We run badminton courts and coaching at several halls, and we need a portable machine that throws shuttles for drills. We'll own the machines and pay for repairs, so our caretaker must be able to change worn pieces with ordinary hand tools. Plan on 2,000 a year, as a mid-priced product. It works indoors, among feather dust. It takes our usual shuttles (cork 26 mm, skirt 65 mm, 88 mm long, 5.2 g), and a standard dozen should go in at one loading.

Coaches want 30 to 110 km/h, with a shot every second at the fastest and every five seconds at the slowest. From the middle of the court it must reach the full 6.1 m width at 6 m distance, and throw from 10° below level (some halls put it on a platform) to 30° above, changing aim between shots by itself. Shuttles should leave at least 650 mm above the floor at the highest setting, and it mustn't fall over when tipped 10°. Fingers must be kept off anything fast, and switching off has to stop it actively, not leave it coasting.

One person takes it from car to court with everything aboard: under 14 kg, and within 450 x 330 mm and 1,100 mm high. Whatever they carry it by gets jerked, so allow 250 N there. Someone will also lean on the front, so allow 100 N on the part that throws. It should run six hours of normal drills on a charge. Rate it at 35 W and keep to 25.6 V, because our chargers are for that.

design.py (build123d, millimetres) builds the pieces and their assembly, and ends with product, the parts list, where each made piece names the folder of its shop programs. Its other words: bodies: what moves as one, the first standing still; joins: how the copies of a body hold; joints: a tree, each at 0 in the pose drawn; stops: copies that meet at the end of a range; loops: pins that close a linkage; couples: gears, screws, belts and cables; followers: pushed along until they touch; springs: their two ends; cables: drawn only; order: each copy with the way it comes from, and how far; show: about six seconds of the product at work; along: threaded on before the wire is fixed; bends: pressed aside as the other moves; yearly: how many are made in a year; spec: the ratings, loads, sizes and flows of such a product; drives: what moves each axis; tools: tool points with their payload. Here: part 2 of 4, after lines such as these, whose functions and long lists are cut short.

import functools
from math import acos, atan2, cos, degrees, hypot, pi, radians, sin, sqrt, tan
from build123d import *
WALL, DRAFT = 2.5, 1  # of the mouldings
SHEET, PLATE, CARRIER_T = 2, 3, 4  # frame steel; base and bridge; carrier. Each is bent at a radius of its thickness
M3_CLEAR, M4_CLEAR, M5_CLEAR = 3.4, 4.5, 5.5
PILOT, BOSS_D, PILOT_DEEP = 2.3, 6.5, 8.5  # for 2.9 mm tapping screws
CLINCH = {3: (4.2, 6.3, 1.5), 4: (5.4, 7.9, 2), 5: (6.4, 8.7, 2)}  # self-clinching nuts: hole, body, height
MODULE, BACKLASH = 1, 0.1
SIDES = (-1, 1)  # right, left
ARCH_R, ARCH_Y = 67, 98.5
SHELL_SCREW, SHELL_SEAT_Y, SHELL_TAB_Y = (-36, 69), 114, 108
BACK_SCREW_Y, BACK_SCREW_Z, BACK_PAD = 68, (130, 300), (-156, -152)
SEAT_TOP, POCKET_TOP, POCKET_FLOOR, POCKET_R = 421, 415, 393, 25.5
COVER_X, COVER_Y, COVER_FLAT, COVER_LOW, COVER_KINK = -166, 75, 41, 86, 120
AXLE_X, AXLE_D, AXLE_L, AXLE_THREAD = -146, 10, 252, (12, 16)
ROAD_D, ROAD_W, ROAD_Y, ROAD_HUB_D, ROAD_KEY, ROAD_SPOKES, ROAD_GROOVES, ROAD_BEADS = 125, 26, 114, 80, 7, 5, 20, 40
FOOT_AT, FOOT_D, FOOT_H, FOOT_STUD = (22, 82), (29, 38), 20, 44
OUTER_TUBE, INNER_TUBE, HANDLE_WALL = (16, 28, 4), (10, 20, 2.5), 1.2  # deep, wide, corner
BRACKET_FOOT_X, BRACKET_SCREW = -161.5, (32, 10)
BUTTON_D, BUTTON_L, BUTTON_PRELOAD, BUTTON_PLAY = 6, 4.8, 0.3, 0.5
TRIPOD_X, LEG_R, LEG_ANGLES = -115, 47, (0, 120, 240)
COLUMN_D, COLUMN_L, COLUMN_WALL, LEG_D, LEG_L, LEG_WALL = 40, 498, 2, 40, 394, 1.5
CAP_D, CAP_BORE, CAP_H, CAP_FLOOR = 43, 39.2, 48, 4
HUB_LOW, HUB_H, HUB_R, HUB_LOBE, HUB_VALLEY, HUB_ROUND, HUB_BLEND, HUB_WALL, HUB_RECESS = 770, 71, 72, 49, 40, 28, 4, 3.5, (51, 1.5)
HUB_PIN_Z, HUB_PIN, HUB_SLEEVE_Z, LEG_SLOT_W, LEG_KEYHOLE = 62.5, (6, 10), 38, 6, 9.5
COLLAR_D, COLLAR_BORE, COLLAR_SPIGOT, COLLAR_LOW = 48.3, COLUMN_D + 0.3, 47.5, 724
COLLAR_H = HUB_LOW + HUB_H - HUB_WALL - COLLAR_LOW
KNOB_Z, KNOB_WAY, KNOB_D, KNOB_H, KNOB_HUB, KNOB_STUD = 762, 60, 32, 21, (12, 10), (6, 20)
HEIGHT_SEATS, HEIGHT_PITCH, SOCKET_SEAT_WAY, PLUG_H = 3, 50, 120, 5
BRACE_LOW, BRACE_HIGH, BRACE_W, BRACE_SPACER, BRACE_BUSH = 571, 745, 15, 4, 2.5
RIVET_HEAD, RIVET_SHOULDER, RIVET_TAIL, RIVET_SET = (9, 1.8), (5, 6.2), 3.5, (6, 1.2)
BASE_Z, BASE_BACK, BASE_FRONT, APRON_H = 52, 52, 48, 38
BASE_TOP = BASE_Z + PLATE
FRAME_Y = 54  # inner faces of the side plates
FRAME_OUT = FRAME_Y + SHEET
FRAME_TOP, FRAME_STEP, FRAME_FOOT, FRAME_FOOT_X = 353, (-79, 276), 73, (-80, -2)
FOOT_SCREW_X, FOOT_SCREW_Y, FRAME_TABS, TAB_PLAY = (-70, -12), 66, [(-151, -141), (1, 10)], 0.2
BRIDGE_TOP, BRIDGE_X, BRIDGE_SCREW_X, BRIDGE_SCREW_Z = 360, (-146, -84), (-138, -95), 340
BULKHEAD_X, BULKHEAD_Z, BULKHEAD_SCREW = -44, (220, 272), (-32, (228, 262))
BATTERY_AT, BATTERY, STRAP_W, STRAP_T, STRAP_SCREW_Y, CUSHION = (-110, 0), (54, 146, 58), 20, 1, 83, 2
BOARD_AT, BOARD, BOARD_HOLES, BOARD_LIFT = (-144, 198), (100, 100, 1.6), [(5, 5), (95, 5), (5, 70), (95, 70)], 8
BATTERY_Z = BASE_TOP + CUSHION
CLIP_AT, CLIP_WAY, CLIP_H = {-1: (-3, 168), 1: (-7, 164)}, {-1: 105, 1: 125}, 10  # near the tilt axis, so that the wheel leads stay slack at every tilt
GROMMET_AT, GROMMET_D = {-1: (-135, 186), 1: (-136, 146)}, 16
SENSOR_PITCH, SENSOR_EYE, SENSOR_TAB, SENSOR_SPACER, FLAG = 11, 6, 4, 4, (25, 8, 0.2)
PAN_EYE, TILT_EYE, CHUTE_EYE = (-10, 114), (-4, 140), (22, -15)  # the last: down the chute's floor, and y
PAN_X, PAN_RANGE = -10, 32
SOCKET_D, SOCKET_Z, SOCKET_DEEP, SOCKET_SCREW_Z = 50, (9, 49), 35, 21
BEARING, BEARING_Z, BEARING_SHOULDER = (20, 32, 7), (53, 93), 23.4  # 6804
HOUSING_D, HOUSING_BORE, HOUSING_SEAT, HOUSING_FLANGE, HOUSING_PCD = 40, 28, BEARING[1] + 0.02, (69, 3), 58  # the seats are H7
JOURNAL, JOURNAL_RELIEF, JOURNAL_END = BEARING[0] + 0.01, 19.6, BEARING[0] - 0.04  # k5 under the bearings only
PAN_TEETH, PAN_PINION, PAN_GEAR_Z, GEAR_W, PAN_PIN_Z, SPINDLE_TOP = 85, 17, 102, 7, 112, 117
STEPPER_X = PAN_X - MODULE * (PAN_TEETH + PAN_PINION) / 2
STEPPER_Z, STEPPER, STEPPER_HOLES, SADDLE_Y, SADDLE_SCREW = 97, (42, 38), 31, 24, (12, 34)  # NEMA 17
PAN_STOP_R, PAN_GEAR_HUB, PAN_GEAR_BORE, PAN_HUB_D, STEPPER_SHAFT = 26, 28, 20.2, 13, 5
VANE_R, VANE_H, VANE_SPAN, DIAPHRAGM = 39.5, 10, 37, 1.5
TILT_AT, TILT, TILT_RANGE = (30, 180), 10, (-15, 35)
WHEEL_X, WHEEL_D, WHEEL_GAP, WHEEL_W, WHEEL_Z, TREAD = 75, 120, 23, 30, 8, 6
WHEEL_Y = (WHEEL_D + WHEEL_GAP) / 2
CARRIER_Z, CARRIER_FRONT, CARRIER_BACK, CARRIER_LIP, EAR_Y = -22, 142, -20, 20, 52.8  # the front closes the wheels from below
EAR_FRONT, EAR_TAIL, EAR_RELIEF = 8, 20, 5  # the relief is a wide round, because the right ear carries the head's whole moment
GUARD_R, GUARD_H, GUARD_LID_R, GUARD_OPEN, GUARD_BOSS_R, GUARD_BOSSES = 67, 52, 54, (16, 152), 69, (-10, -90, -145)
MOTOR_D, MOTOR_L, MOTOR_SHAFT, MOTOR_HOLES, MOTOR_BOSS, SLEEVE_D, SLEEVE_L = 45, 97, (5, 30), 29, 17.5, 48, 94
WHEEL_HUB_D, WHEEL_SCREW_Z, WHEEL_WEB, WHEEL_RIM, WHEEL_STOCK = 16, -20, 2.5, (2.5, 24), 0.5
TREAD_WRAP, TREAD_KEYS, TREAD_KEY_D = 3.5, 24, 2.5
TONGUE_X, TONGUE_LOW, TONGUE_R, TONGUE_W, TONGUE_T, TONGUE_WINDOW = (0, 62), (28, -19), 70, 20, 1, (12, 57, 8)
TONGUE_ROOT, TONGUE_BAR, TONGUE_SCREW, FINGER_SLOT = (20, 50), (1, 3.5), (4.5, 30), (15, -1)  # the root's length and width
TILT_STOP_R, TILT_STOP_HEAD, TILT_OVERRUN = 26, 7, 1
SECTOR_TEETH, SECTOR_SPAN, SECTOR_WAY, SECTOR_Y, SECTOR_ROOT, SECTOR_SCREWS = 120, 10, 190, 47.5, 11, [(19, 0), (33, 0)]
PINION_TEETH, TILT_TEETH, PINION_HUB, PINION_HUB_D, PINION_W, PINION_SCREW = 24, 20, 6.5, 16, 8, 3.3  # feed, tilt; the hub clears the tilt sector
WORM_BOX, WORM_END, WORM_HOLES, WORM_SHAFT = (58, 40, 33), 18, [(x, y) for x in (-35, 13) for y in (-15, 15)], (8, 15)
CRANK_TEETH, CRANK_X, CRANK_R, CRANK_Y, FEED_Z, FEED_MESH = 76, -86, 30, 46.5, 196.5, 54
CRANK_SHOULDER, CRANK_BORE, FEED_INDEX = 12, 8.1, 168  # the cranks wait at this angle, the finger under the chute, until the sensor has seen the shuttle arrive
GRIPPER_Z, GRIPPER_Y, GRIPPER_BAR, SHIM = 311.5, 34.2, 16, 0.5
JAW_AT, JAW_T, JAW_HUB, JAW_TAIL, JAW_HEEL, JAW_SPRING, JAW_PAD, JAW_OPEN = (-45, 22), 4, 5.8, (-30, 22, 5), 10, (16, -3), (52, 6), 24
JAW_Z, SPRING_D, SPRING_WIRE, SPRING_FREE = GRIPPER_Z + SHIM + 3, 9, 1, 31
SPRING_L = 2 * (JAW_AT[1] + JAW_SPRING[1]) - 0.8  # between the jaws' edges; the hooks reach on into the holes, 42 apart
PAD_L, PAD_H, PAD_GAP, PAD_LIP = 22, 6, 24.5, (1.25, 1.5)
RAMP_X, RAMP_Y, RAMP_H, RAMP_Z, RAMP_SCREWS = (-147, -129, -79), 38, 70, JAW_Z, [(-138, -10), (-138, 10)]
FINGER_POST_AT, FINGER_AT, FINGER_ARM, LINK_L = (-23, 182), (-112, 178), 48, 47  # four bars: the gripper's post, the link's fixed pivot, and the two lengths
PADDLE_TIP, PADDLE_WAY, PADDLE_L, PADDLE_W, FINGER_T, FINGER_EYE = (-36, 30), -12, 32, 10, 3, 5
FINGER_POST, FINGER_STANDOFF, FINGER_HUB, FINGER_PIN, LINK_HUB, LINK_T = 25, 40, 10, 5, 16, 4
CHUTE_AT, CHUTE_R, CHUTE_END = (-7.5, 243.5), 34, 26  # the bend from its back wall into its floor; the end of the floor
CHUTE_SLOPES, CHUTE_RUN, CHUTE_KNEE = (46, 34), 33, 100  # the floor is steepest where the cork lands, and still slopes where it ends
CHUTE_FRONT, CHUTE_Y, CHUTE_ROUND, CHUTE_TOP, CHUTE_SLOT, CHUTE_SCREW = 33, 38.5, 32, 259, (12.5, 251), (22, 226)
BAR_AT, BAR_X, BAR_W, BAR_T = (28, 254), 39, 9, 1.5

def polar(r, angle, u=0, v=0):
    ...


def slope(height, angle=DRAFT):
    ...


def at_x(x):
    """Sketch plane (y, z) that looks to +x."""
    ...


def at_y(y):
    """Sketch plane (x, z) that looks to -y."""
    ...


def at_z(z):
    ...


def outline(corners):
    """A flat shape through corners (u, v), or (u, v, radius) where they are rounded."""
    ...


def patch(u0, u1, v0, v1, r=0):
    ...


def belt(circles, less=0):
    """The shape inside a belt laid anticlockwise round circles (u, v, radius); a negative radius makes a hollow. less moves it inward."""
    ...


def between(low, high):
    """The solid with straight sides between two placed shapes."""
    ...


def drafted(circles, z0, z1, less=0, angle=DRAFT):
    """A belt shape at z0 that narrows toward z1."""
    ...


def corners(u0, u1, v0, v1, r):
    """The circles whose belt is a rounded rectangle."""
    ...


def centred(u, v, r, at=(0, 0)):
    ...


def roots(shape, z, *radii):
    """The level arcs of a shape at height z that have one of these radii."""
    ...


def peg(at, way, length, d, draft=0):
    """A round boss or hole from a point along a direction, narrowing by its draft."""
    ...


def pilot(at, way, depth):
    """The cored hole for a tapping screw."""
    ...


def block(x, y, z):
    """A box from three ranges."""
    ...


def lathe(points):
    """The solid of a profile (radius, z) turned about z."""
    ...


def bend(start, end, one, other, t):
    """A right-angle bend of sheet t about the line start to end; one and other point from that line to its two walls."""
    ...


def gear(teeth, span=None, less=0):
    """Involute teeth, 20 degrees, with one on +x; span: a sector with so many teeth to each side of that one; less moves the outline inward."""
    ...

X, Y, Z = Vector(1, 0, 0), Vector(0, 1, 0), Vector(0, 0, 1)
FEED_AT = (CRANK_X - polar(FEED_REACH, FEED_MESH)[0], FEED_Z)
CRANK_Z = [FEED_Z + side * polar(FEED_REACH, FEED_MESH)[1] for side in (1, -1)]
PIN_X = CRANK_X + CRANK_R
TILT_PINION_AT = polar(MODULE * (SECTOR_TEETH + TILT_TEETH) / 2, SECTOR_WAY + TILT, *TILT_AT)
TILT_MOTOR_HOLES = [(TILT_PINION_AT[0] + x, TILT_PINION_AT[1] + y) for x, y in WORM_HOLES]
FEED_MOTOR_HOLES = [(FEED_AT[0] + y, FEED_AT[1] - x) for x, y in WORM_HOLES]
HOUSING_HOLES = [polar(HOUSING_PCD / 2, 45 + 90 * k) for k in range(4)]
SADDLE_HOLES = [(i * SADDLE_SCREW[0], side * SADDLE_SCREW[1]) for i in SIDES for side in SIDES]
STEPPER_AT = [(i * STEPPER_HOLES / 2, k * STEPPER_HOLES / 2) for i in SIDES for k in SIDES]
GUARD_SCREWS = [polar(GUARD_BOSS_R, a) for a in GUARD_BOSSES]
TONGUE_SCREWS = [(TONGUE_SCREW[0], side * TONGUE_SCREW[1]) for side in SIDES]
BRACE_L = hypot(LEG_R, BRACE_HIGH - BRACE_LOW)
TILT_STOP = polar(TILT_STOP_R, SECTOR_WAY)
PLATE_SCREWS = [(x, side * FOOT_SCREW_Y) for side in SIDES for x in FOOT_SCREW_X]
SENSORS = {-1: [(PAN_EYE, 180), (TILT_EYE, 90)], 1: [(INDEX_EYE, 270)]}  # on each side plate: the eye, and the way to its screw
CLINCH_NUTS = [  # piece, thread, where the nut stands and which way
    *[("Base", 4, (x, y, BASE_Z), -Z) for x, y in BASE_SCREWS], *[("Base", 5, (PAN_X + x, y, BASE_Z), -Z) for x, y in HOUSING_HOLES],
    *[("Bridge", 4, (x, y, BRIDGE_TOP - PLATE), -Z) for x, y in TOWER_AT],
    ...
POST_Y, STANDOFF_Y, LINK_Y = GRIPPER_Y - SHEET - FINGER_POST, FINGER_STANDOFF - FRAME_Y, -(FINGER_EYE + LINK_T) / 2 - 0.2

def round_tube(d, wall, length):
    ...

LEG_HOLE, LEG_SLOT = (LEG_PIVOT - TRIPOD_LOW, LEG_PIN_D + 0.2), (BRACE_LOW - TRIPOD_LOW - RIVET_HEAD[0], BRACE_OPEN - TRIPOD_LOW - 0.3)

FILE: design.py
def make_leg():
    with BuildPart() as leg:
        add(round_tube(LEG_D, LEG_WALL, LEG_L))
        add(peg((0, -LEG_D, LEG_HOLE[0]), Y, 2 * LEG_D, LEG_HOLE[1]), mode=Mode.SUBTRACT)
        extrude(at_y(LEG_D) * belt([(0, z, LEG_SLOT_W / 2) for z in LEG_SLOT]), LEG_D, mode=Mode.SUBTRACT)  # the brace's rivet slides up it as the leg spreads
        add(peg((0, 0, LEG_SLOT[0]), Y, LEG_D, LEG_KEYHOLE), mode=Mode.SUBTRACT)  # its head enters here, below its travel
    return leg.part


def make_tube_cap():
    """The rubber foot of the legs and the column."""
    r, bore = CAP_D / 2, CAP_BORE / 2
    with BuildPart() as cap:
        add(lathe([(0, 0), (r, 0, 4), (r + 0.4, CAP_H), (bore, CAP_H), (bore, CAP_FLOOR), (0, CAP_FLOOR)]))
    return cap.part


COLLAR_STEP = HUB_LOW + HUB_SLEEVE_Z - 1 - COLLAR_LOW
COLLAR_THREADS = [*[(BRACE_HIGH - COLLAR_LOW, a + 90, 4) for a in LEG_ANGLES], (KNOB_Z - COLLAR_LOW, KNOB_WAY, KNOB_STUD[0])]  # height, way, size
COLLAR_PIN_Z = HUB_LOW + HUB_PIN_Z - COLLAR_LOW


def make_collar():
    """Bored for the column; its turned spigot is pinned in the hub"""
    r, bore, spigot = COLLAR_D / 2, COLLAR_BORE / 2, COLLAR_SPIGOT / 2
    with BuildPart() as collar:
        add(lathe([(bore + 0.5, 0), (r, 0), (r, COLLAR_STEP), (spigot, COLLAR_STEP), (spigot, COLLAR_H - 0.5), (spigot - 0.5, COLLAR_H), (bore + 0.5, COLLAR_H), (bore, COLLAR_H - 0.5), (bore, 0.5)]))
        add([peg((0, 0, z), (*polar(1, way), 0), COLLAR_D, d) for z, way, d in (*COLLAR_THREADS, (COLLAR_PIN_Z, 180, HUB_PIN[0]))], mode=Mode.SUBTRACT)
    return collar.part


def make_brace():
    with BuildPart() as brace:
        with BuildSketch():
            SlotCenterPoint((BRACE_L / 2, 0), (0, 0), BRACE_W)
            Circle(3.1, mode=Mode.SUBTRACT)
            with Locations((BRACE_L, 0)):
                Circle(RIVET_TAIL / 2 + 0.1, mode=Mode.SUBTRACT)
        extrude(amount=SHEET)
    return brace.part


def rivet_shank():
    """The half section from the head to the root of the tail; the head's underside follows the bore of the leg."""
    (head, high), (shoulder, length) = RIVET_HEAD, RIVET_SHOULDER
    return [(0, -length - high), (head / 2, -length - high), (head / 2, -length - 0.45), (shoulder / 2, -length), (shoulder / 2, 0), (RIVET_TAIL / 2, 0)]


def make_brace_rivet():
    """Set in the brace on the bench. Its shoulder runs in the leg's slot and gives the wave washer its gap, whose friction keeps the leg spread"""
    d, high = RIVET_SET
    with BuildPart() as rivet:
        add(lathe([*rivet_shank(), (RIVET_TAIL / 2, SHEET), (d / 2, SHEET), (d / 2, SHEET + high, 0.8 * high), (0, SHEET + high)]))
    return rivet.part


# ---------------------------------------------------------------- frame
def circles(*groups):
    """One sketch of round holes from groups of (diameter, centres)."""
    with BuildSketch() as holes:
        for d, centres in groups:
            with Locations(*centres):
                Circle(d / 2)
    return holes.sketch


def both(half):
    """An outline's corners from those on its +v side."""
    return half + [(c[0], -c[1], *c[2:]) for c in reversed(half)]


def flange(start, end, out, up, t, corners):
    """A bend and its wall. start to end is the sheet's edge on the face that goes inside; the wall's corners are (along that edge, up from the end of the bend)."""
    start, end, out, up = Vector(start), Vector(end), Vector(out), Vector(up)
    along, root = (end - start).normalized(), start + up * t + out * t
    plane = Plane(root, x_dir=along, z_dir=along.cross(up))
    return [bend(start + up * t, end + up * t, -up, out, t), Solid.extrude((plane * outline(corners)).face(), out * t)]


def tab(start, end, out, up, t, height, r=3):
    """A plain flange whose tip stands height above the inside face."""
    length = (Vector(end) - Vector(start)).length
    return flange(start, end, out, up, t, [(0, 0), (length, 0), (length, height - t, r), (0, height - t, r)])


def clinch_holes(piece, t):
    return [peg(at, -way, t, CLINCH[d][0]) for name, d, at, way in CLINCH_NUTS if name == piece]


def make_base():
    back, front, narrow, wide = BRACKET_FOOT_X + 2 * PLATE, BASE_FRONT - 2 * PLATE, ARCH_Y - WALL - 2, SHELL_TAB_Y - 2 * PLATE
    with BuildPart() as base:
        plan = both([(front, 54, 10), (28, 87, 20), (6, 99, 20), (-10, wide, 20), (-64, wide, 5), (-74, narrow, 5), (-143, narrow, 14), (-149, 62, 3), (back, 58, 2)])
        extrude(at_z(BASE_Z) * outline(plan), PLATE)
        add(tab((back, -BASE_BACK, BASE_TOP), (back, BASE_BACK, BASE_TOP), -X, Z, PLATE, COVER_LOW - 1 - BASE_TOP))
        add(tab((front, -44, BASE_TOP), (front, 44, BASE_TOP), X, Z, PLATE, APRON_H, 6))
        for side in SIDES:
            add(tab((SHELL_SCREW[0] - 9, side * wide, BASE_TOP), (SHELL_SCREW[0] + 9, side * wide, BASE_TOP), Y * side, Z, PLATE, SHELL_SCREW[1] + 8 - BASE_TOP))
        add(clinch_holes("Base", PLATE), mode=Mode.SUBTRACT)
        extrude(at_z(BASE_Z) * circles((6, [(FOOT_AT[0], side * FOOT_AT[1]) for side in SIDES]), (HOUSING_D + 0.4, [(PAN_X, 0)]), (30, [(STEPPER_X, 0)]), (M4_CLEAR, PLATE_SCREWS)), PLATE, mode=Mode.SUBTRACT)
        add([block((x0 - TAB_PLAY, x1 + TAB_PLAY), (side * (FRAME_Y - TAB_PLAY), side * (FRAME_OUT + TAB_PLAY)), (BASE_Z, BASE_TOP)) for x0, x1 in FRAME_TABS for side in SIDES], mode=Mode.SUBTRACT)
    return base.part


def side_plate(name, side, holes):
    """Two tabs locate it in the base; the rear one takes the axle's thrust. The battery slides out sideways through the notch in its foot."""
    back, foot, (px, pz), (step_x, step_z) = BACK_PAD[0] + 4 + 2 * SHEET, BASE_TOP + 2 * SHEET, TILT_AT, FRAME_STEP
    near, far, high = BATTERY_AT[0] + BATTERY[0] / 2 + 0.8, BATTERY_AT[0] - BATTERY[0] / 2 - 0.8, BATTERY_Z + BATTERY[2] + CUSHION + STRAP_T + 1
    y = side * FRAME_OUT
    with BuildPart() as plate:
        (x0, x1), (x2, x3) = FRAME_TABS
        edge = [(AXLE_X - 9, BASE_TOP), (x0, BASE_TOP), (x0, BASE_Z, 1), (x1, BASE_Z, 1), (x1, BASE_TOP), (far, BASE_TOP), (far, high, 2), (near, high, 2), (near, foot),
                (x2, foot), (x2, BASE_Z, 1), (x3, BASE_Z, 1), (x3, 148, 15), (px + 12.7, pz, 9),
                (px - 30, pz + 28, 15), (BULKHEAD_SCREW[0] + 9, 214, 10), (BULKHEAD_SCREW[0] + 9, step_z, 5), (step_x, step_z, 3), (step_x, FRAME_TOP, 3), (back, FRAME_TOP, 3), (back, 76, 2), (AXLE_X - 9, 70, 2)]
        extrude(at_y(y) * outline(edge), side * SHEET)
        add(tab((FRAME_FOOT_X[0], y, foot), (FRAME_FOOT_X[1], y, foot), -Z, Y * side, SHEET, FRAME_FOOT - FRAME_OUT))
        add(tab((back, y, BACK_SCREW_Z[0] - 30), (back, y, BACK_SCREW_Z[1] + 20), -X, Y * side, SHEET, BACK_SCREW_Y + 7 - FRAME_OUT))
        shared = circles((AXLE_D + 0.3, [(AXLE_X, ROAD_D / 2)]), (10, [TILT_AT]), (GROMMET_D, [GROMMET_AT[side]]), (M3_CLEAR, [(x, RAMP_Z + z) for x, z in RAMP_SCREWS]),
                         (M4_CLEAR, [(BULKHEAD_SCREW[0], z) for z in BULKHEAD_SCREW[1]]), (SENSOR_EYE, [eye for eye, _ in SENSORS[side]]))
        for sketch in (shared, *holes):
            extrude(at_y(y) * sketch, side * SHEET, mode=Mode.SUBTRACT)
        add(clinch_holes(name, SHEET), mode=Mode.SUBTRACT)
    return plate.part


def make_right_plate():
    posts = [(BOARD_AT[0] + x, BOARD_AT[1] + z) for x, z in BOARD_HOLES]
    return side_plate("Right plate", -1, [circles((14, [TILT_PINION_AT]), (M4_CLEAR, TILT_MOTOR_HOLES), (CLINCH[3][0], posts), (6.1, [FINGER_AT]), (46, [(-92, 235), (-54, 100)]))])


def make_left_plate():
    """The ends of the curved slot are the head's hard stops; the screw of the finger's post is driven through the hole behind it."""
    beyond = TILT_OVERRUN + degrees(TILT_STOP_HEAD / 2 / TILT_STOP_R)
    stop = Pos(*TILT_AT) * arc_window(TILT_STOP_R - TILT_STOP_HEAD / 2 - 0.5, TILT_STOP_R + TILT_STOP_HEAD / 2 + 0.5, SECTOR_WAY + TILT_RANGE[0] - beyond, SECTOR_WAY + TILT_RANGE[1] + beyond)
    return side_plate("Left plate", 1, [circles((14, [FEED_AT]), (M4_CLEAR, FEED_MOTOR_HOLES), (6.1, [(CRANK_X, z) for z in CRANK_Z]), (10, [FINGER_POST_AT]), (44, [(-36, 148), (-45, 98), (-112, 276)])), stop])


def make_bridge():
    under, back, half = BRIDGE_TOP - PLATE, BRACKET_FOOT_X + 2 * PLATE, FRAME_OUT - PLATE
    with BuildPart() as bridge:
        extrude(at_z(under) * outline(both([(BRIDGE_X[1] + 2, half, 1.5), (BRIDGE_X[0] - 2, half, 3), (back, 43, 2)])), PLATE)
        add(tab((back, -41, BRIDGE_TOP), (back, 41, BRIDGE_TOP), -X, Z, PLATE, POCKET_FLOOR - WALL - 1.5 - BRIDGE_TOP))
        for side in SIDES:
            add(tab((BRIDGE_X[0], side * half, under), (BRIDGE_X[1], side * half, under), Y * side, -Z, PLATE, under - BRIDGE_SCREW_Z + 7))
            add([peg((x, side * FRAME_OUT, BRIDGE_SCREW_Z), Y * side, PLATE, M4_CLEAR) for x in BRIDGE_SCREW_X], mode=Mode.SUBTRACT)
        add([peg((TRIPOD_X - 4, 0, under), Z, PLATE, 36), *clinch_holes("Bridge", PLATE)], mode=Mode.SUBTRACT)
    return bridge.part


def make_bulkhead():
    (low, high), front, half = BULKHEAD_Z, BULKHEAD_X + SHEET, FRAME_Y - 2 * SHEET
    with BuildPart() as bulkhead:
        extrude(at_x(BULKHEAD_X) * patch(-half, half, low, high), SHEET)
        for side in SIDES:
            add(tab((front, side * half, low), (front, side * half, high), Y * side, X, SHEET, BULKHEAD_SCREW[0] + 7 - front))
        add(clinch_holes("Bulkhead", SHEET), mode=Mode.SUBTRACT)
        extrude(at_x(BULKHEAD_X) * patch(-FINGER_SLOT[0] / 2, FINGER_SLOT[0] / 2, low - 10, CHUTE_SLOT[1], 3), SHEET, mode=Mode.SUBTRACT)  # for the finger
        extrude(at_x(BULKHEAD_X) * circles((M3_CLEAR, [(side * CHUTE_SCREW[0], CHUTE_SCREW[1]) for side in SIDES])), SHEET, mode=Mode.SUBTRACT)
    return bulkhead.part


def hat(x, inside, height, foot, t):
    """A top-hat strap over x, feet on z = 0: its inside half width, its inside height, and the reach of its feet."""
    solids = [block(x, (t - inside, inside - t), (height, height + t))]
    for side in SIDES:
        solids += flange((x[0], side * (inside - t), height), (x[1], side * (inside - t), height), Y * side, -Z, t, [(0, 0), (x[1] - x[0], 0), (x[1] - x[0], height - 3 * t), (0, height - 3 * t)])
        solids += tab((x[0], side * (inside + t), 2 * t), (x[1], side * (inside + t), 2 * t), -Z, Y * side, t, foot - inside - t)
    return solids


def make_battery_strap():
    with BuildPart() as strap:
        add(hat((-STRAP_W / 2, STRAP_W / 2), BATTERY[1] / 2 + 0.8, BATTERY[2] + 2 * CUSHION, STRAP_SCREW_Y + 6, STRAP_T))
        extrude(circles((M4_CLEAR, [(0, side * STRAP_SCREW_Y) for side in SIDES])), STRAP_T, mode=Mode.SUBTRACT)
    return strap.part


# ---------------------------------------------------------------- pan
def make_pan_spindle():
    r, (low, high), journal, bore = SOCKET_D / 2, SOCKET_Z, JOURNAL / 2, COLUMN_D / 2 + 0.1  # the socket takes the tripod's 40 mm column
    lower, upper = (z + BEARING[2] for z in BEARING_Z)
    with BuildPart() as spindle:
        add(lathe([(0, low + SOCKET_DEEP), (bore, low + SOCKET_DEEP), (bore, low + 1), (bore + 1, low), (r - 0.5, low), (r, low + 0.5), (r, high - 0.5), (r - 0.5, high), (BEARING_SHOULDER / 2, high),
                   (BEARING_SHOULDER / 2, BEARING_Z[0]), (journal, BEARING_Z[0]), (journal, lower), (JOURNAL_RELIEF / 2, lower + 1), (JOURNAL_RELIEF / 2, BEARING_Z[1] - 1), (journal, BEARING_Z[1]),
                   (journal, upper), (JOURNAL_END / 2, upper + 1), (JOURNAL_END / 2, SPINDLE_TOP - 1), (JOURNAL_END / 2 - 1, SPINDLE_TOP), (0, SPINDLE_TOP)]))
        add([peg((0, 0, SOCKET_SCREW_Z), X, r, 5), peg((0, -r, PAN_PIN_Z), Y, 2 * r, 4)], mode=Mode.SUBTRACT)
    return spindle.part


def make_pan_housing():
    """The outer rings of two 6804 bearings slip in against its shoulders"""
    r, seat, (flange_d, flange_t) = HOUSING_D / 2, HOUSING_SEAT / 2, HOUSING_FLANGE
    low, high, floor, roof = BASE_Z, BEARING_Z[1] + BEARING[2], BEARING_Z[0] + BEARING[2], BEARING_Z[1]
    with BuildPart() as housing:
        add(lathe([(seat + 0.5, low), (r - 0.5, low), (r, low + 0.5), (r, BASE_TOP), (flange_d / 2, BASE_TOP), (flange_d / 2, BASE_TOP + flange_t), (r, BASE_TOP + flange_t), (r, high - 0.5), (r - 0.5, high),
                   (seat + 0.5, high), (seat, high - 0.5), (seat, roof), (HOUSING_BORE / 2, roof), (HOUSING_BORE / 2, floor), (seat, floor), (seat, low + 0.5)]))
        extrude(at_z(BASE_TOP) * circles((M5_CLEAR, HOUSING_HOLES)), flange_t, mode=Mode.SUBTRACT)
    return housing.part


def arc_window(r0, r1, first, last):
    with BuildSketch() as window:
        add(outline([(0, 0), *(polar(2 * r1, first + (last - first) * k / 2) for k in range(3))]))
        Circle(r1, mode=Mode.INTERSECT)
        Circle(r0, mode=Mode.SUBTRACT)
        fillet(window.vertices(), 1.5)
    return window.sketch


PAN_GEAR_FOOT = BEARING_Z[1] + BEARING[2] - PAN_GEAR_Z


def vane_plan(less):
    """The vane covers the home sensor over one half of the range"""
    with BuildSketch() as vane:
        SlotArc(Edge.make_circle(VANE_R, start_angle=270, end_angle=270 + VANE_SPAN), 2 - 2 * less)
    return vane.sketch


def pan_gear_blank():
    """The stepper saddle's tongue runs in the long window, whose ends are the hard stops"""
    rim, bore, foot, top = MODULE * PAN_TEETH / 2 - 4.5, PAN_GEAR_BORE / 2 - 0.4, PAN_GEAR_FOOT, SPINDLE_TOP - PAN_GEAR_Z
    with BuildPart() as wheel:
        add(between(gear(PAN_TEETH), at_z(GEAR_W) * gear(PAN_TEETH, less=slope(GEAR_W, 0.6))))
        add(peg((0, 0, 3), Z, GEAR_W, 2 * rim, -DRAFT), mode=Mode.SUBTRACT)
        add(lathe([(0, foot), (BEARING_SHOULDER / 2, foot), (BEARING_SHOULDER / 2 + 0.1, 0), (PAN_GEAR_HUB / 2 + 0.2, 0), (PAN_GEAR_HUB / 2, top), (0, top)]))
        fillet(roots(wheel, 3, rim, PAN_GEAR_HUB / 2), 1.5)
        add(peg((0, 0, foot + DIAPHRAGM), Z, top - foot, 2 * bore, -0.6), mode=Mode.SUBTRACT)  # it is gated through the floor of this core
        extrude(arc_window(PAN_STOP_R - 3.5, PAN_STOP_R + 3.5, 180 - PAN_RANGE - 13, 180 + PAN_RANGE + 13), 3, mode=Mode.SUBTRACT)
        for side in SIDES:  # a pad behind each stop
            add(Rot(0, 0, 180 + side * (PAN_RANGE + 13)) * drafted(centred(10, 4, 1, (PAN_STOP_R, side * 2)), 3, GEAR_W))
        add(between(*(at_z(GEAR_W + z) * vane_plan(slope(z)) for z in (0, VANE_H))))
    return wheel.part


def make_pan_gear():
    with BuildPart() as wheel:
        add(pan_gear_blank())
        add([peg((0, 0, PAN_GEAR_FOOT), Z, 30, PAN_GEAR_BORE), peg((0, -20, PAN_PIN_Z - PAN_GEAR_Z), Y, 40, 4)], mode=Mode.SUBTRACT)
    return wheel.part


def pinion(teeth, bore, hub_d, hub, teeth_z, screw_z):
    with BuildPart() as wheel:
        extrude(at_z(teeth_z) * gear(teeth), PINION_W)
        add(peg((0, 0, hub[0]), Z, hub[1] - hub[0], hub_d))
        add([peg((0, 0, 0), Z, 20, bore), peg((0, 0, screw_z), X, hub_d / 2, 3)], mode=Mode.SUBTRACT)
    return wheel.part


def make_pan_pinion():
    """Its set screw bears on the flat of the NEMA 17 shaft"""
    return pinion(PAN_PINION, STEPPER_SHAFT, PAN_HUB_D, (PINION_W, PINION_W + PINION_HUB), 0, PINION_W + PINION_SCREW)


def make_tilt_pinion():
    return pinion(TILT_TEETH, WORM_SHAFT[0], PINION_HUB_D, (0, PINION_HUB), PINION_HUB, PINION_SCREW)


def make_feed_pinion():
    return pinion(PINION_TEETH, WORM_SHAFT[0], PINION_HUB_D, (0, PINION_HUB), PINION_HUB, PINION_SCREW)


def make_stepper_saddle():
    """The NEMA 17 pan motor hangs under it"""
    height, half, tongue = STEPPER_Z - BASE_TOP, STEPPER[0] / 2, PAN_X - PAN_STOP_R - STEPPER_X - 1.5 * SHEET
    with BuildPart() as saddle:
        add(hat((-half + 1, tongue), SADDLE_Y, height, SADDLE_SCREW[1] + 6, SHEET))
        add(tab((tongue, -4, height + SHEET), (tongue, 4, height + SHEET), X, Z, SHEET, 9.5, 1))
        extrude(at_z(height) * circles((22.3, [(0, 0)]), (M3_CLEAR, STEPPER_AT)), SHEET, mode=Mode.SUBTRACT)
        extrude(circles((M4_CLEAR, SADDLE_HOLES)), SHEET, mode=Mode.SUBTRACT)
    return saddle.part


# ---------------------------------------------------------------- head
def make_carrier():
    under, root = CARRIER_Z - CARRIER_T, EAR_Y - 2 * CARRIER_T
    with BuildPart() as carrier:
        with BuildSketch(at_z(under)):
            with Locations(*[(WHEEL_X, side * WHEEL_Y) for side in SIDES]):
                Circle(GUARD_R - 0.5)
            with Locations(*[(WHEEL_X + x, side * (WHEEL_Y - y)) for x, y in GUARD_SCREWS for side in SIDES]):
                Circle(5)
            add(patch(CARRIER_BACK, CARRIER_FRONT, -root, root))
            add(patch(CARRIER_FRONT - 2 * CARRIER_T, 160, -WHEEL_Y - 2, WHEEL_Y + 2), mode=Mode.SUBTRACT)
            with Locations(*[(EAR_FRONT + EAR_RELIEF, side * root) for side in SIDES]):
                Circle(EAR_RELIEF, mode=Mode.SUBTRACT)
            add(patch(2 * CARRIER_BACK, FINGER_SLOT[1], -FINGER_SLOT[0] / 2, FINGER_SLOT[0] / 2, 2), mode=Mode.SUBTRACT)
            add(circles((M3_CLEAR, [(WHEEL_X + x, side * (WHEEL_Y - y)) for x, y in GUARD_SCREWS for side in SIDES] + TONGUE_SCREWS),
                        (MOTOR_BOSS + 0.2, [(WHEEL_X, side * WHEEL_Y) for side in SIDES]), (M4_CLEAR, [(WHEEL_X, side * WHEEL_Y + k * MOTOR_HOLES / 2) for side in SIDES for k in SIDES])), mode=Mode.SUBTRACT)
        extrude(amount=CARRIER_T)
        add(tab((CARRIER_FRONT - 2 * CARRIER_T, 1 - WHEEL_Y, under), (CARRIER_FRONT - 2 * CARRIER_T, WHEEL_Y - 1, under), X, -Z, CARRIER_T, CARRIER_LIP - CARRIER_T))
        width, pivot = EAR_FRONT - CARRIER_BACK, -CARRIER_Z - CARRIER_T
        for side in SIDES:  # the ears; their tails carry the sector and the stop
            tail = [(-EAR_TAIL, pivot + 1, 5), (-EAR_TAIL, pivot - 12, 5), (0, pivot - 12, 2)]
            add(flange((CARRIER_BACK, side * root, CARRIER_Z), (EAR_FRONT, side * root, CARRIER_Z), Y * side, Z, CARRIER_T, [(0, 0), (width, 0), (width, pivot + 8, 8), *tail]))
            add(peg((0, side * EAR_Y, 0), -Y * side, CARRIER_T, 6.1), mode=Mode.SUBTRACT)
        add([peg((x, -EAR_Y, z), Y, CARRIER_T, 4) for x, z in SECTOR_HOLES] + [peg((TILT_STOP[0], EAR_Y, TILT_STOP[1]), -Y, CARRIER_T, CLINCH[4][0])], mode=Mode.SUBTRACT)
    return carrier.part


SECTOR_HOLES = [polar(r, SECTOR_WAY + a) for r, a in SECTOR_SCREWS]


def make_tilt_sector():
    """Its bosses point to -z and stand on the carrier's right ear"""
    rim, lift = MODULE * SECTOR_TEETH / 2 - 4.5, EAR_Y - CARRIER_T - SECTOR_Y
    with BuildPart() as sector:
        add(between(gear(SECTOR_TEETH, SECTOR_SPAN), at_z(GEAR_W) * gear(SECTOR_TEETH, SECTOR_SPAN, slope(GEAR_W, 0.6))))
        add(peg((0, 0, 3), Z, GEAR_W, 2 * rim, -DRAFT), mode=Mode.SUBTRACT)
        add(block((0, SECTOR_ROOT), (-rim, rim), (0, 3)), mode=Mode.SUBTRACT)
        for r, a in SECTOR_SCREWS:
            add(peg((*polar(r, a), 0), -Z, lift, 9))
            add(peg((*polar(r, a), 3), -Z, 3 + lift, 4.2), mode=Mode.SUBTRACT)
    return sector.part


def tongue_sweep(more=0):
    """The round whose rim is the tongue's face; more gives its underside."""
    return peg((TONGUE_LOW[0], -60, TONGUE_LOW[1] + TONGUE_R), Y, 120, 2 * (TONGUE_R + more))

def make_tongue():
    """A leaf, fast to a cross bar at its root only: it bears the cork up to the wheels, centred in its window, and lies down under the skirt.
    Its root is wide, so that the cork can't drop beside it, and dips, so that the cork doesn't lock on it at full tilt"""
    (back, front, window), (heel, tip), (shoulder, wide), top = TONGUE_WINDOW, TONGUE_X, TONGUE_ROOT, CARRIER_Z + PILOT_DEEP
    with BuildPart() as tongue:
        add(tongue_sweep(TONGUE_T))
        extrude(at_z(CARRIER_Z) * outline(both([(tip, TONGUE_W / 2, 1), (shoulder, wide / 2, 10), (heel, wide / 2, 1)])), 30, mode=Mode.INTERSECT)
        add(drafted(corners(*TONGUE_BAR, -TONGUE_SCREW[1], TONGUE_SCREW[1], 0.5), top, CARRIER_Z))
        add(tongue_sweep(), mode=Mode.SUBTRACT)
        extrude(at_z(CARRIER_Z) * belt([(u, 0, window / 2) for u in (back + window / 2, front - window / 2)]), 30, mode=Mode.SUBTRACT)
        add([peg((*at, top), -Z, PILOT_DEEP, BOSS_D, DRAFT) for at in TONGUE_SCREWS])
        add([pilot((*at, CARRIER_Z), Z, PILOT_DEEP - 1) for at in TONGUE_SCREWS], mode=Mode.SUBTRACT)
    return tongue.part


RIM_R = WHEEL_D / 2 - TREAD
RIM_BORE = RIM_R - WHEEL_RIM[0]
RIM_ROOT = WHEEL_WEB / 2 + 0.5  # the rim is bored down to here from each side


def tread_keys():
    """The holes in the core's web through which the tread is tied under the rim."""
    return [peg((*polar(RIM_BORE - 2.2, 360 * k / TREAD_KEYS), -WHEEL_WEB / 2), Z, WHEEL_WEB, TREAD_KEY_D) for k in range(TREAD_KEYS)]


def wheel_blank():
    """The launch wheel's core as cast; its middle plane is z = 0."""
    out, bore, half, web, hub, low = RIM_R + WHEEL_STOCK, RIM_BORE - WHEEL_STOCK, WHEEL_RIM[1] / 2, WHEEL_WEB / 2, WHEEL_HUB_D / 2, WHEEL_SCREW_Z - 4
    rim = both([(bore, -web), (bore + 0.3, -half), (out - 0.3, -half), (out, -3)])
    with BuildPart() as blank:
        add(lathe([(1.5, (low + 4) / 2), (2.25, low), (hub - 0.7, low), (hub, -web, 1), *rim, (hub, web, 1), (hub - 0.3, 4), (2.25, 4)]))
        add(tread_keys(), mode=Mode.SUBTRACT)
    return blank.part


def make_wheel_core():
    """Bore and rim are turned true to each other, inside and out, so that it runs in balance."""
    with BuildPart() as core:
        add(wheel_blank())
        add(peg((0, 0, -30), Z, 60, 2 * RIM_R), mode=Mode.INTERSECT)
        add([lathe([(RIM_BORE - 2, side * RIM_ROOT), (RIM_BORE, side * RIM_ROOT), (RIM_BORE, side * WHEEL_W), (RIM_BORE - 2, side * WHEEL_W)]) for side in SIDES], mode=Mode.SUBTRACT)
        add([peg((0, 0, -30), Z, 40, MOTOR_SHAFT[0]), peg((0, 0, WHEEL_SCREW_Z), X, WHEEL_HUB_D, 4)], mode=Mode.SUBTRACT)
    return core.part


def make_tread():
    """Moulded right round the core's rim, and tied through its web."""
    r, half, inner, taper = WHEEL_D / 2, WHEEL_W / 2, RIM_BORE - TREAD_WRAP, slope(WHEEL_W / 2, 0.6)
    with BuildPart() as tread:
        add(lathe([(inner - 0.5, 0), (inner, -half), (r + taper, -half), (r - taper, half, 1), (inner, half)]))
        add(make_wheel_core(), mode=Mode.SUBTRACT)
    return tread.part


# ---------------------------------------------------------------- feeder
CRANK_BACK = CRANK_Y - FRAME_Y + 0.1


def crank_gear_blank():
    """z = 0 is the face toward the side plate, the crank's boss lies on +x"""
    rim, back, reach = MODULE * CRANK_TEETH / 2 - 4.5, CRANK_BACK, CRANK_Y - GRIPPER_Y - SHIM - 0.2
    with BuildPart() as wheel:
        extrude(gear(CRANK_TEETH), GEAR_W)
        add(peg((0, 0, 3), Z, GEAR_W, 2 * rim, -DRAFT), mode=Mode.SUBTRACT)
        for k in range(1, 6):
            extrude(arc_window(13, rim - 4, 60 * k - 20, 60 * k + 20), 3, mode=Mode.SUBTRACT)
        add([peg((0, 0, 0), -Z, -back, 13.5, DRAFT), peg((0, 0, 0), Z, back + CRANK_SHOULDER - 0.3, 13.5), peg((CRANK_R, 0, 0), Z, reach, 11.5, DRAFT)])
        add([peg((0, 0, back + DIAPHRAGM), Z, CRANK_SHOULDER, CRANK_BORE - 0.7, -0.6), peg((CRANK_R, 0, 0), Z, reach, 6.15)], mode=Mode.SUBTRACT)  # it is gated through the floor of the first
    return wheel.part


def make_crank_gear():
    with BuildPart() as wheel:
        add(crank_gear_blank())
        add(peg((0, 0, CRANK_BACK), Z, CRANK_SHOULDER, CRANK_BORE), mode=Mode.SUBTRACT)
    return wheel.part


def make_gripper():
    """The coupler of the two cranks, bent over at the top into the shelf for the jaws."""
    under, edge, (back, front), half = GRIPPER_Z - SHEET, GRIPPER_Y - 2 * SHEET, (JAW_AT[0] - JAW_HEEL + SHEET, JAW_AT[0] + 9), GRIPPER_BAR / 2
    top, bar = under - SHEET, PIN_X - back
    with BuildPart() as gripper:
        extrude(at_z(under) * outline([(back, -edge, 3), (front, -edge, 3), (front, edge), (back, edge)]), SHEET)
        foot, reach, post = top - CRANK_Z[1] + half, FINGER_POST_AT[0] + 6 - back, top - FINGER_POST_AT[1]
        lug = [(bar + half, post - 8, 5), (reach, post - 6, 5), (reach, post + 6, 5), (bar + half, post + 14, 5)]  # for the finger's post
        add(flange((back, edge, under), (front, edge, under), Y, -Z, SHEET, [(0, 0), (front - back, 0), (front - back, 10, 3), (bar + half, 24, 5), *lug,
                                                                           (bar + half, foot, 7), (bar - half, foot, 7), (bar - half, 24, 5), (0, 10, 3)]))
        add(tab((back, -11, GRIPPER_Z), (back, 11, GRIPPER_Z), -X, Z, SHEET, 8, 2))  # stop for the jaws' heels
        extrude(at_z(under) * circles((4.1, [(JAW_AT[0], side * JAW_AT[1]) for side in SIDES])), SHEET, mode=Mode.SUBTRACT)
        extrude(at_y(GRIPPER_Y) * circles((5.1, [(PIN_X, z) for z in CRANK_Z]), (4.1, [FINGER_POST_AT])), SHEET, mode=Mode.SUBTRACT)
    return gripper.part


def make_jaw():
    """The left jaw about its pivot; the right one is the same piece turned over."""
    edge, (sx, sy), (px, py) = JAW_SPRING[1], JAW_SPRING, JAW_PAD
    plan = [(2 - JAW_HEEL, -15, 2), (-4, -15, 2), (10, edge - 6, -6), (57, edge + 2, 2), (57, 16, 2), (45, 16, 2), (32, 15, -8), (-2, 15, -8), JAW_TAIL, (-8 - JAW_HEEL, -4, -8)]
    with BuildPart() as jaw:
        extrude(belt(plan), JAW_T / 2, both=True)
        chamfer(jaw.edges().filter_by(Axis.Z, reverse=True), 0.8)
        Cylinder(5, JAW_HUB)
        extrude(circles((5.15, [(0, 0)]), (2, [(sx, sy + 3)]), (M3_CLEAR, [JAW_PAD]), (3, [(px, py + 7)])), JAW_HUB, both=True, mode=Mode.SUBTRACT)
    return jaw.part


PAD_FACE = PAD_GAP / 2 - JAW_AT[1] - JAW_PAD[1]


def pad_pocket(more=0):
    """The hollow that lets the pad's face give."""
    return drafted(corners(2.5 - PAD_L / 2, PAD_L / 2 - 2.5, PAD_FACE + 2.5, -5, 1), 0, PAD_H - 2 + more, -more, 3)


def make_jaw_pad():
    """Its lip hooks behind the cork's shoulder. Its screw's axis is z; the peg on +y keeps it from turning."""
    half, (reach, thick) = PAD_L / 2, PAD_LIP
    with BuildPart() as pad:
        add(drafted(corners(-half, half, PAD_FACE, 12, 1.5), PAD_H - thick, 0))
        add(drafted(corners(-half, half, PAD_FACE - reach, 12, 1.5), PAD_H - thick, PAD_H))
        add(pad_pocket(), mode=Mode.SUBTRACT)
        add(peg((0, 7, 0), -Z, 3, 2.9))
        add(peg((0, 0, 0), Z, PAD_H, PILOT), mode=Mode.SUBTRACT)
    return pad.part


def ramp_body(wall=0):
    """The ramp's foot lies on z = 0, its flat at the top; with a wall, its hollow."""
    (back, knee, front), half, high = RAMP_X, RAMP_H / 2 - wall, FRAME_Y - RAMP_Y
    with BuildPart() as body:
        extrude(at_y(40) * outline([(back + wall, 0), (front - wall, 0), (front - wall - 0.1, 3 - 0.77 * wall), (knee - wall / 8, high - wall), (back + wall + slope(high), high - wall)]), 80)
        extrude(at_x(back) * outline([(-half, 0), (half, 0), (half - slope(high), high), (slope(high) - half, high)]), 80, mode=Mode.INTERSECT)
    return body.part


def make_ramp():
    """As the gripper draws back, the jaw's tail climbs it and the jaw opens"""
    with BuildPart() as ramp:
        add(ramp_body())
        add(ramp_body(WALL), mode=Mode.SUBTRACT)
        add([peg((*at, 0), Z, FRAME_Y - RAMP_Y - 1, 6, -DRAFT) for at in RAMP_SCREWS])
        add([pilot((*at, 0), Z, FRAME_Y - RAMP_Y - WALL) for at in RAMP_SCREWS], mode=Mode.SUBTRACT)
    return ramp.part


def make_finger():
    """The coupler between the gripper's post (the origin) and the link (on +x). Its paddle, too wide to sink in between two feathers, rises behind the skirt and sweeps it
    down the chute until the wheels take the cork."""
    face, half = Pos(*PADDLE_TIP) * Rot(0, 0, PADDLE_WAY), FINGER_T / 2
    tip, heel = (tuple((face * Pos(u, -WALL)).position)[:2] for u in (3, PADDLE_L - 3))
    with BuildPart() as finger:
        extrude(belt([(*tip, 2), (0, 0, 7), (FINGER_ARM, 0, 7), (*heel, 2)]), half, both=True)
        add([face * drafted(corners(0, PADDLE_L, -WALL, 0, 0.8), 0, side * PADDLE_W / 2) for side in SIDES])
        add([peg((0, 0, 0), Z, FINGER_HUB - POST_Y - 0.15, 10), peg((0, 0, 0), -Z, POST_Y - 0.15, 10, DRAFT), peg((FINGER_ARM, 0, -FINGER_EYE / 2), Z, FINGER_EYE, 11.5)])
        extrude(circles((FINGER_PIN + 0.15, [(0, 0)]), (BOSS_D + 0.25, [(FINGER_ARM, 0)])), FINGER_HUB, both=True, mode=Mode.SUBTRACT)
    return finger.part


def make_finger_link():
    """It rocks on the standoff from the right plate."""
    ends = (LINK_Y - STANDOFF_Y, LINK_Y - STANDOFF_Y - LINK_HUB)
    with BuildPart() as link:
        extrude(belt([(0, 0, 8), (LINK_L, 0, 6)]), LINK_T / 2, both=True)
        add([peg((0, 0, 0), Z * end, abs(end) - 0.15, 13.5, DRAFT) for end in ends])
        add(peg((LINK_L, 0, -LINK_T / 2), -Z, FINGER_EYE + 0.4, BOSS_D, 0.6))
        add([peg((0, 0, 0), Z * end, abs(end), 8.1, -0.6) for end in ends], mode=Mode.SUBTRACT)
        extrude(circles((PILOT, [(LINK_L, 0)])), LINK_HUB, both=True, mode=Mode.SUBTRACT)
    return link.part


def chute_body(wall=0):
    """The scoop as a solid, open to the front; with a wall, its inside."""
    (x, z), r, half, front = CHUTE_AT, CHUTE_R - wall, CHUTE_Y - wall, CHUTE_FRONT + bool(wall)
    with BuildPart() as body:
        (steep, gentle), knee_r = CHUTE_SLOPES, CHUTE_KNEE - wall
        u, v = polar(CHUTE_RUN + slope(knee_r, (steep - gentle) / 2), -steep, *polar(r, -90 - steep, x, z))
        side = [(x - r, z + 60), (x - r, z - slope(r, 45 - steep / 2), r), (u, v, knee_r), (front, v - slope(front - u, gentle)), (front, z + 60)]
        extrude(Plane.XZ * outline(side), 50, both=True)
        extrude(at_z(140) * outline(both([(CHUTE_FRONT + 2, half + slope(2, 0.6)), (CHUTE_FRONT - 80, half - slope(80, 0.6))])), 170, mode=Mode.INTERSECT)
        fillet([e for e in body.edges() if abs(e.center().Y) > 30 and e.center().X < front - 1 and e.center().Z < z + 50], CHUTE_ROUND - wall)
    return body.part


def chute_trim():
    """What is left open above the scoop: it has horns for the bar, and a dip behind them."""
    edge = [(50, CHUTE_TOP + 0.5), (22, CHUTE_TOP, 3), (16, 229, 20), (-22, 227, 15), (-34, 239, 6), (-36.5, CHUTE_TOP), (-50, CHUTE_TOP), (-50, 320), (50, 320)]
    return Solid.extrude((at_y(50) * outline(edge)).face(), Y * -100)


def chute_slot():
    """Where the finger's paddle comes through"""
    width, high = CHUTE_SLOT
    slot = corners(-width / 2, width / 2, 150, high, 3)
    return between(at_x(-42) * belt(slot, slope(38, 0.6)), at_x(34) * belt(slot, -slope(38, 0.6)))


def chute_lip():
    """The floor ends short of the front, clear of the tongue"""
    return Solid.extrude((at_y(50) * outline([(CHUTE_END, 140), (40, 140), (40, 205), (CHUTE_END, 180)])).face(), Y * -100)


# The sensor looks up through the floor at the vanes, 8 mm away
FLOOR_DOWN, FLOOR_UNDER = (Vector(u, 0, v) for u, v in (polar(1, -CHUTE_SLOPES[0]), polar(1, -90 - CHUTE_SLOPES[0])))
CHUTE_SENSOR = Plane(Vector(CHUTE_AT[0], CHUTE_EYE[1], CHUTE_AT[1]) + FLOOR_DOWN * CHUTE_EYE[0] + FLOOR_UNDER * CHUTE_R, x_dir=-Y, z_dir=FLOOR_UNDER)
CHUTE_SENSOR_HOLES = [(0, SENSOR_EYE, 7), (SENSOR_PITCH, PILOT, 6.5)]  # across, size, depth


def chute_sensor_boss():
    seat = lambda less: CHUTE_SENSOR * belt(centred(5.8, 11, 2.8, (SENSOR_PITCH, 2.6)), less)
    return between(seat(0), Pos(24, 0, 0) * seat(-0.3))


def chute_blank():
    with BuildPart() as chute:
        add(chute_body())
        for side in SIDES:  # screwed from behind the bulkhead
            add(peg((BULKHEAD_X + SHEET, side * CHUTE_SCREW[0], CHUTE_SCREW[1]), X, 20, BOSS_D, -DRAFT))
        add(chute_sensor_boss())
        add([chute_body(WALL), chute_trim(), chute_slot(), chute_lip()], mode=Mode.SUBTRACT)
        add([pilot((BULKHEAD_X + SHEET, side * CHUTE_SCREW[0], CHUTE_SCREW[1]), X, PILOT_DEEP) for side in SIDES], mode=Mode.SUBTRACT)
    return chute.part


def make_chute():
    with BuildPart() as chute:
        add(chute_blank())
        add(peg((BAR_AT[0], -50, BAR_AT[1]), Y, 100, M3_CLEAR), mode=Mode.SUBTRACT)
        add([CHUTE_SENSOR * peg((x, 0, 0), -Z, depth, d) for x, d, depth in CHUTE_SENSOR_HOLES], mode=Mode.SUBTRACT)
    return chute.part


def make_chute_bar():
    back, half, (x, z) = BAR_X - BAR_T, CHUTE_Y - BAR_T, BAR_AT
    with BuildPart() as bar:
        extrude(at_x(back) * patch(-half, half, z - BAR_W / 2, z + BAR_W / 2), BAR_T)
        for side in SIDES:
            add(tab((back, side * half, z - BAR_W / 2), (back, side * half, z + BAR_W / 2), Y * side, -X, BAR_T, back - x + 5, 4))
            add(peg((x, side * half, z), Y * side, 5, M3_CLEAR), mode=Mode.SUBTRACT)
    return bar.part


def make_jaw_spring():
    with BuildPart() as spring:
        add(round_tube(SPRING_D, SPRING_WIRE, SPRING_L))
    return spring.part


def make_board():
    """The control board, on standoffs inside the right shell"""
    with BuildPart() as board:
        extrude(patch(0, BOARD[0], 0, BOARD[1]), BOARD[2])
        extrude(circles((3.2, BOARD_HOLES)), BOARD[2], mode=Mode.SUBTRACT)
    return board.part


# ---------------------------------------------------------------- bought
def hexagon(flats, z0, z1):
    return Solid.extrude(Face(Wire.make_polygon([(*polar(flats / sqrt(3), 60 * k), z0) for k in range(6)])), Z * (z1 - z0))


def make_button_screw(d, length):
    """ISO 7380."""
    head, high, key = {3: (5.7, 1.65, 2), 4: (7.6, 2.2, 2.5), 5: (9.5, 2.75, 3), 6: (10.5, 3.3, 4)}[d]
    with BuildPart() as screw:
        add(lathe([(0, -length), (0.39 * d, -length), (d / 2, 0.12 * d - length), (d / 2, 0), (head / 2, 0), (head / 2, 0.15 * high), (0.39 * head, 0.68 * high), (0.21 * head, high), (0, high)]))
        add(hexagon(key, 0.4 * high, high), mode=Mode.SUBTRACT)
    return screw.part


def make_tapping_screw(length, d=2.9):
    with BuildPart() as screw:
        add(lathe([(0, -length), (0.3, -length), (d / 2, 0.8 * d - length), (d / 2, 0), (2.75, 0), (2.75, 1.4), (1.8, 2.4), (0, 2.4)]))
        add([block((-1.4, 1.4), (-0.3, 0.3), (1.2, 3)), block((-0.3, 0.3), (-1.4, 1.4), (1.2, 3))], mode=Mode.SUBTRACT)
    return screw.part


def make_set_screw(d, length):
    """ISO 4026."""
    with BuildPart() as screw:
        add(lathe([(0, -length), (0.39 * d, -length), (d / 2, 0.11 * d - length), (d / 2, 0), (0, 0)]))
        add(hexagon(d / 2, -0.4 * length, 0), mode=Mode.SUBTRACT)
    return screw.part


def make_shoulder_screw(d, length, m, thread, head, high):
    with BuildPart() as screw:
        add(lathe([(0, -thread), (0.4 * m, -thread), (m / 2, 0.1 * m - thread), (m / 2, 0), (d / 2 - 0.01, 0), (d / 2 - 0.01, length), (head / 2, length), (head / 2, length + high, 0.4), (0, length + high)]))
        add(hexagon(d / 2, length + 0.4 * high, length + high), mode=Mode.SUBTRACT)
    return screw.part


def make_nut(d, flats, high):
    with BuildPart() as nut:
        add(hexagon(flats, 0, high))
        add(peg((0, 0, 0), Z, high, d), mode=Mode.SUBTRACT)
    return nut.part


def make_lock_nut(d, flats, high, whole):
    """ISO 10511."""
    with BuildPart() as nut:
        add([hexagon(flats, 0, high), peg((0, 0, high), Z, whole - high, 0.94 * flats, 20)])
        add(peg((0, 0, 0), Z, whole, d), mode=Mode.SUBTRACT)
    return nut.part


def make_ring(bore, d, length):
    """A washer, spacer, insert or bearing ring."""
    with BuildPart() as ring:
        add(round_tube(d, (d - bore) / 2, length))
    return ring.part


def make_dowel(d, length):
    with BuildPart() as pin:
        add(lathe([(0, 0), (0.4 * d, 0), (d / 2, 0.1 * d), (d / 2, length - 0.1 * d), (0.4 * d, length), (0, length)]))
    return pin.part


def make_spring_pin(d, length):
    """ISO 8752, as it sits in its hole; its slot, on +y, is turned into the line of the load."""
    r, wall = d / 2, d / 5
    with BuildPart() as pin:
        add(lathe([(r - wall, 0), (r - wall / 2, 0), (r, wall), (r, length - wall), (r - wall / 2, length), (r - wall, length)]))
        add(block((-wall / 4, wall / 4), (0, d), (0, length)), mode=Mode.SUBTRACT)
    return pin.part


def make_rivet(d, grip):
    r, high = 0.875 * d, 0.6 * d
    with BuildPart() as rivet:
        add(lathe([(0, -grip - high), (0.45 * r, -grip - 0.85 * high), (0.8 * r, -grip - 0.45 * high), (r, -grip), (d / 2, -grip), (d / 2, 0), (r, 0), (0.8 * r, 0.45 * high), (0.45 * r, 0.85 * high), (0, high)]))
    return rivet.part


def make_cap_screw(d, length, head):
    """ISO 4762."""
    with BuildPart() as screw:
        add(lathe([(0, -length), (0.39 * d, -length), (d / 2, 0.12 * d - length), (d / 2, 0), (head / 2, 0), (head / 2, 0.9 * d), (0.45 * head, d), (0, d)]))
        add(hexagon(0.75 * d, 0.45 * d, d), mode=Mode.SUBTRACT)
    return screw.part


def make_column_knob():
    """DIN 6336."""
    hub, neck = KNOB_HUB
    with BuildPart() as knob:
        with BuildSketch(at_z(neck)) as star:
            Circle(KNOB_D / 2)
            with PolarLocations(0.56 * KNOB_D, 7):
                Circle(0.15 * KNOB_D, mode=Mode.SUBTRACT)
            fillet(star.vertices(), 2)
        extrude(amount=KNOB_H - neck)
        with Locations((0, 0, KNOB_H - 0.9 * KNOB_D)):
            Sphere(0.9 * KNOB_D, mode=Mode.INTERSECT)
        add(peg((0, 0, 0), Z, neck, hub))
        add(peg((0, 0, 0), Z, 13, 7), mode=Mode.SUBTRACT)
    return knob.part


def make_column_screw():
    """The knob's stud."""
    d, length = KNOB_STUD
    with BuildPart() as screw:
        add(lathe([(0, -length), (0.4 * d, -length), (d / 2, 0.1 * d - length), (d / 2, 0), (3.5, 0), (3.5, 13), (0, 13)]))
    return screw.part


def make_pan_flag():
    """White tape on the pan gear's vane."""
    (length, wide, thick), low = FLAG, (VANE_H - FLAG[1]) / 2
    face = [(VANE_R + 1 - slope(z), GEAR_W + z) for z in (low, low + wide)]
    with BuildPart() as flag:
        revolve(Plane.XZ.rotated((0, 0, 270)) * outline(face + [(r + thick, z) for r, z in reversed(face)]), Axis.Z, degrees(length / (VANE_R + 1)))
    return flag.part


def make_tilt_flag():
    with BuildPart() as flag:
        Box(*FLAG, align=(Align.CENTER, Align.CENTER, Align.MAX))
    return flag.part


def make_clinch_nut(d):
    shank, body, high = CLINCH[d]
    with BuildPart() as nut:
        add(lathe([(d / 2, -0.9), (shank / 2, -0.9), (shank / 2, 0), (body / 2, 0), (body / 2, high), (d / 2, high)]))
    return nut.part


def make_stud(d, length):
    with BuildPart() as stud:
        add(lathe([(0, 0), (d / 2, 0), (d / 2, length - 0.12 * d), (0.39 * d, length), (0, length)]))
    return stud.part


def make_cable_clip():
    """The cable runs along x."""
    with BuildPart() as clip:
        add([peg((0, 0, 0), Z, 1.5, 13), block((-2, 2), (-1, 1), (1, CLIP_H)), peg((-2, 0, CLIP_H), X, 4, 6.5)])
        add(peg((-2, 0, CLIP_H), X, 4, 4), mode=Mode.SUBTRACT)
    return clip.part


def make_pivot_bush():
    with BuildPart() as bush:
        add(lathe([(4.02, -6.5), (4.7, -6.5), (5, -5.7), (5, 0), (7.5, 0), (7.5, 1), (4.02, 1)]))
    return bush.part


def make_hexagon_standoff(d, flats, length):
    with BuildPart() as post:
        add(hexagon(flats, 0, length))
        add([peg((0, 0, 0), Z, 2.5 * d, d), peg((0, 0, length), -Z, 2.5 * d, d)], mode=Mode.SUBTRACT)
    return post.part


def make_grommet():
    r = GROMMET_D / 2
    with BuildPart() as grommet:
        add(lathe([(r - 2, 2), (r + 2, 2, 1), (r + 2, 0), (r, 0), (r, -SHEET), (r + 2, -SHEET), (r + 2, -SHEET - 2, 1), (r - 2, -SHEET - 2)]))
    return grommet.part


def make_column_plug():
    r, sleeve = COLUMN_D / 2, COLUMN_D / 2 - COLUMN_WALL - 1.2
    with BuildPart() as plug:
        add(lathe([(0, PLUG_H), (r, PLUG_H, 1), (r, 0), (sleeve, 0), (sleeve, -13), (sleeve - 1.6, -13), (sleeve - 1.6, 0), (0, 0)]))
        add([Pos(0, 0, -2.8 * k) * round_tube(COLUMN_D - 2 * COLUMN_WALL + 0.08, 1.5, 0.9) for k in range(1, 5)])  # ribs
    return plug.part


def make_foot():
    with BuildPart() as foot:
        add(lathe([(0, 0), (FOOT_D[0] / 2, 0, 1.5), (FOOT_D[1] / 2, FOOT_H, 1), (3, FOOT_H), (3, FOOT_H + FOOT_STUD), (0, FOOT_H + FOOT_STUD)]))
    return foot.part


def make_snap_button():
    """A V of spring strip in the tube, its button pointing to -x."""
    half = INNER_TUBE[0] / 2 - HANDLE_WALL
    back = half + BUTTON_PRELOAD
    with BuildPart() as button:
        extrude(at_y(7) * outline([(-half, -4), (0.4 - half, -4), (0.4 - half, 4), (0, 34), (back - 0.4, 4), (back - 0.4, -4), (back, -4), (back, 4), (0.4, 35), (-0.4, 35), (-half, 4)]), 14)
        add(Plane((-half, 0, 0), z_dir=-X).location * lathe([(0, 0), (BUTTON_D / 2, 0), (BUTTON_D / 2, BUTTON_L, 2), (0, BUTTON_L)]))
    return button.part


def make_launch_motor():
    r = MOTOR_D / 2
    with BuildPart() as motor:
        add(lathe([(0, -MOTOR_L - 8), (11, -MOTOR_L - 8, 1), (11, -MOTOR_L), (r, -MOTOR_L, 1), (r, 0), (MOTOR_BOSS / 2, 0), (MOTOR_BOSS / 2, 4), (MOTOR_SHAFT[0] / 2 + 0.03, 4), (MOTOR_SHAFT[0] / 2 + 0.03, -MOTOR_L), (0, -MOTOR_L)]))
        add([peg((0, side * MOTOR_HOLES / 2, 0), -Z, 7, 4) for side in SIDES], mode=Mode.SUBTRACT)
    return motor.part


def flat_shaft(d, back, out, flat, flat_length):
    with BuildPart() as shaft:
        add(lathe([(0, -back), (d / 2, -back), (d / 2, out - 0.4), (d / 2 - 0.4, out), (0, out)]))
        add(block((flat - d / 2, d), (-d, d), (out - flat_length, out)), mode=Mode.SUBTRACT)
    return shaft.part


def make_launch_shaft():
    return flat_shaft(MOTOR_SHAFT[0], MOTOR_L - 0.1, MOTOR_SHAFT[1] + 7, 4.5, MOTOR_SHAFT[1])


def make_worm_motor():
    """The gearbox's face lies on z = 0, the motor and its encoder at -x."""
    length, wide, high = WORM_BOX
    with BuildPart() as motor:
        extrude(patch(WORM_END - length, WORM_END, -wide / 2, wide / 2, 3), -high)
        add([peg((WORM_END - length, 0, -high / 2), -X, 52, 31.5), peg((WORM_END - length - 52, 0, -high / 2), -X, 10, 28), peg((0, 0, 0), Z, 1, 13)])
        add([peg((0, 0, 1), -Z, high - 1, WORM_SHAFT[0] + 0.1), *(peg((x, y, 0), -Z, 6, 4) for x, y in WORM_HOLES)], mode=Mode.SUBTRACT)
    return motor.part
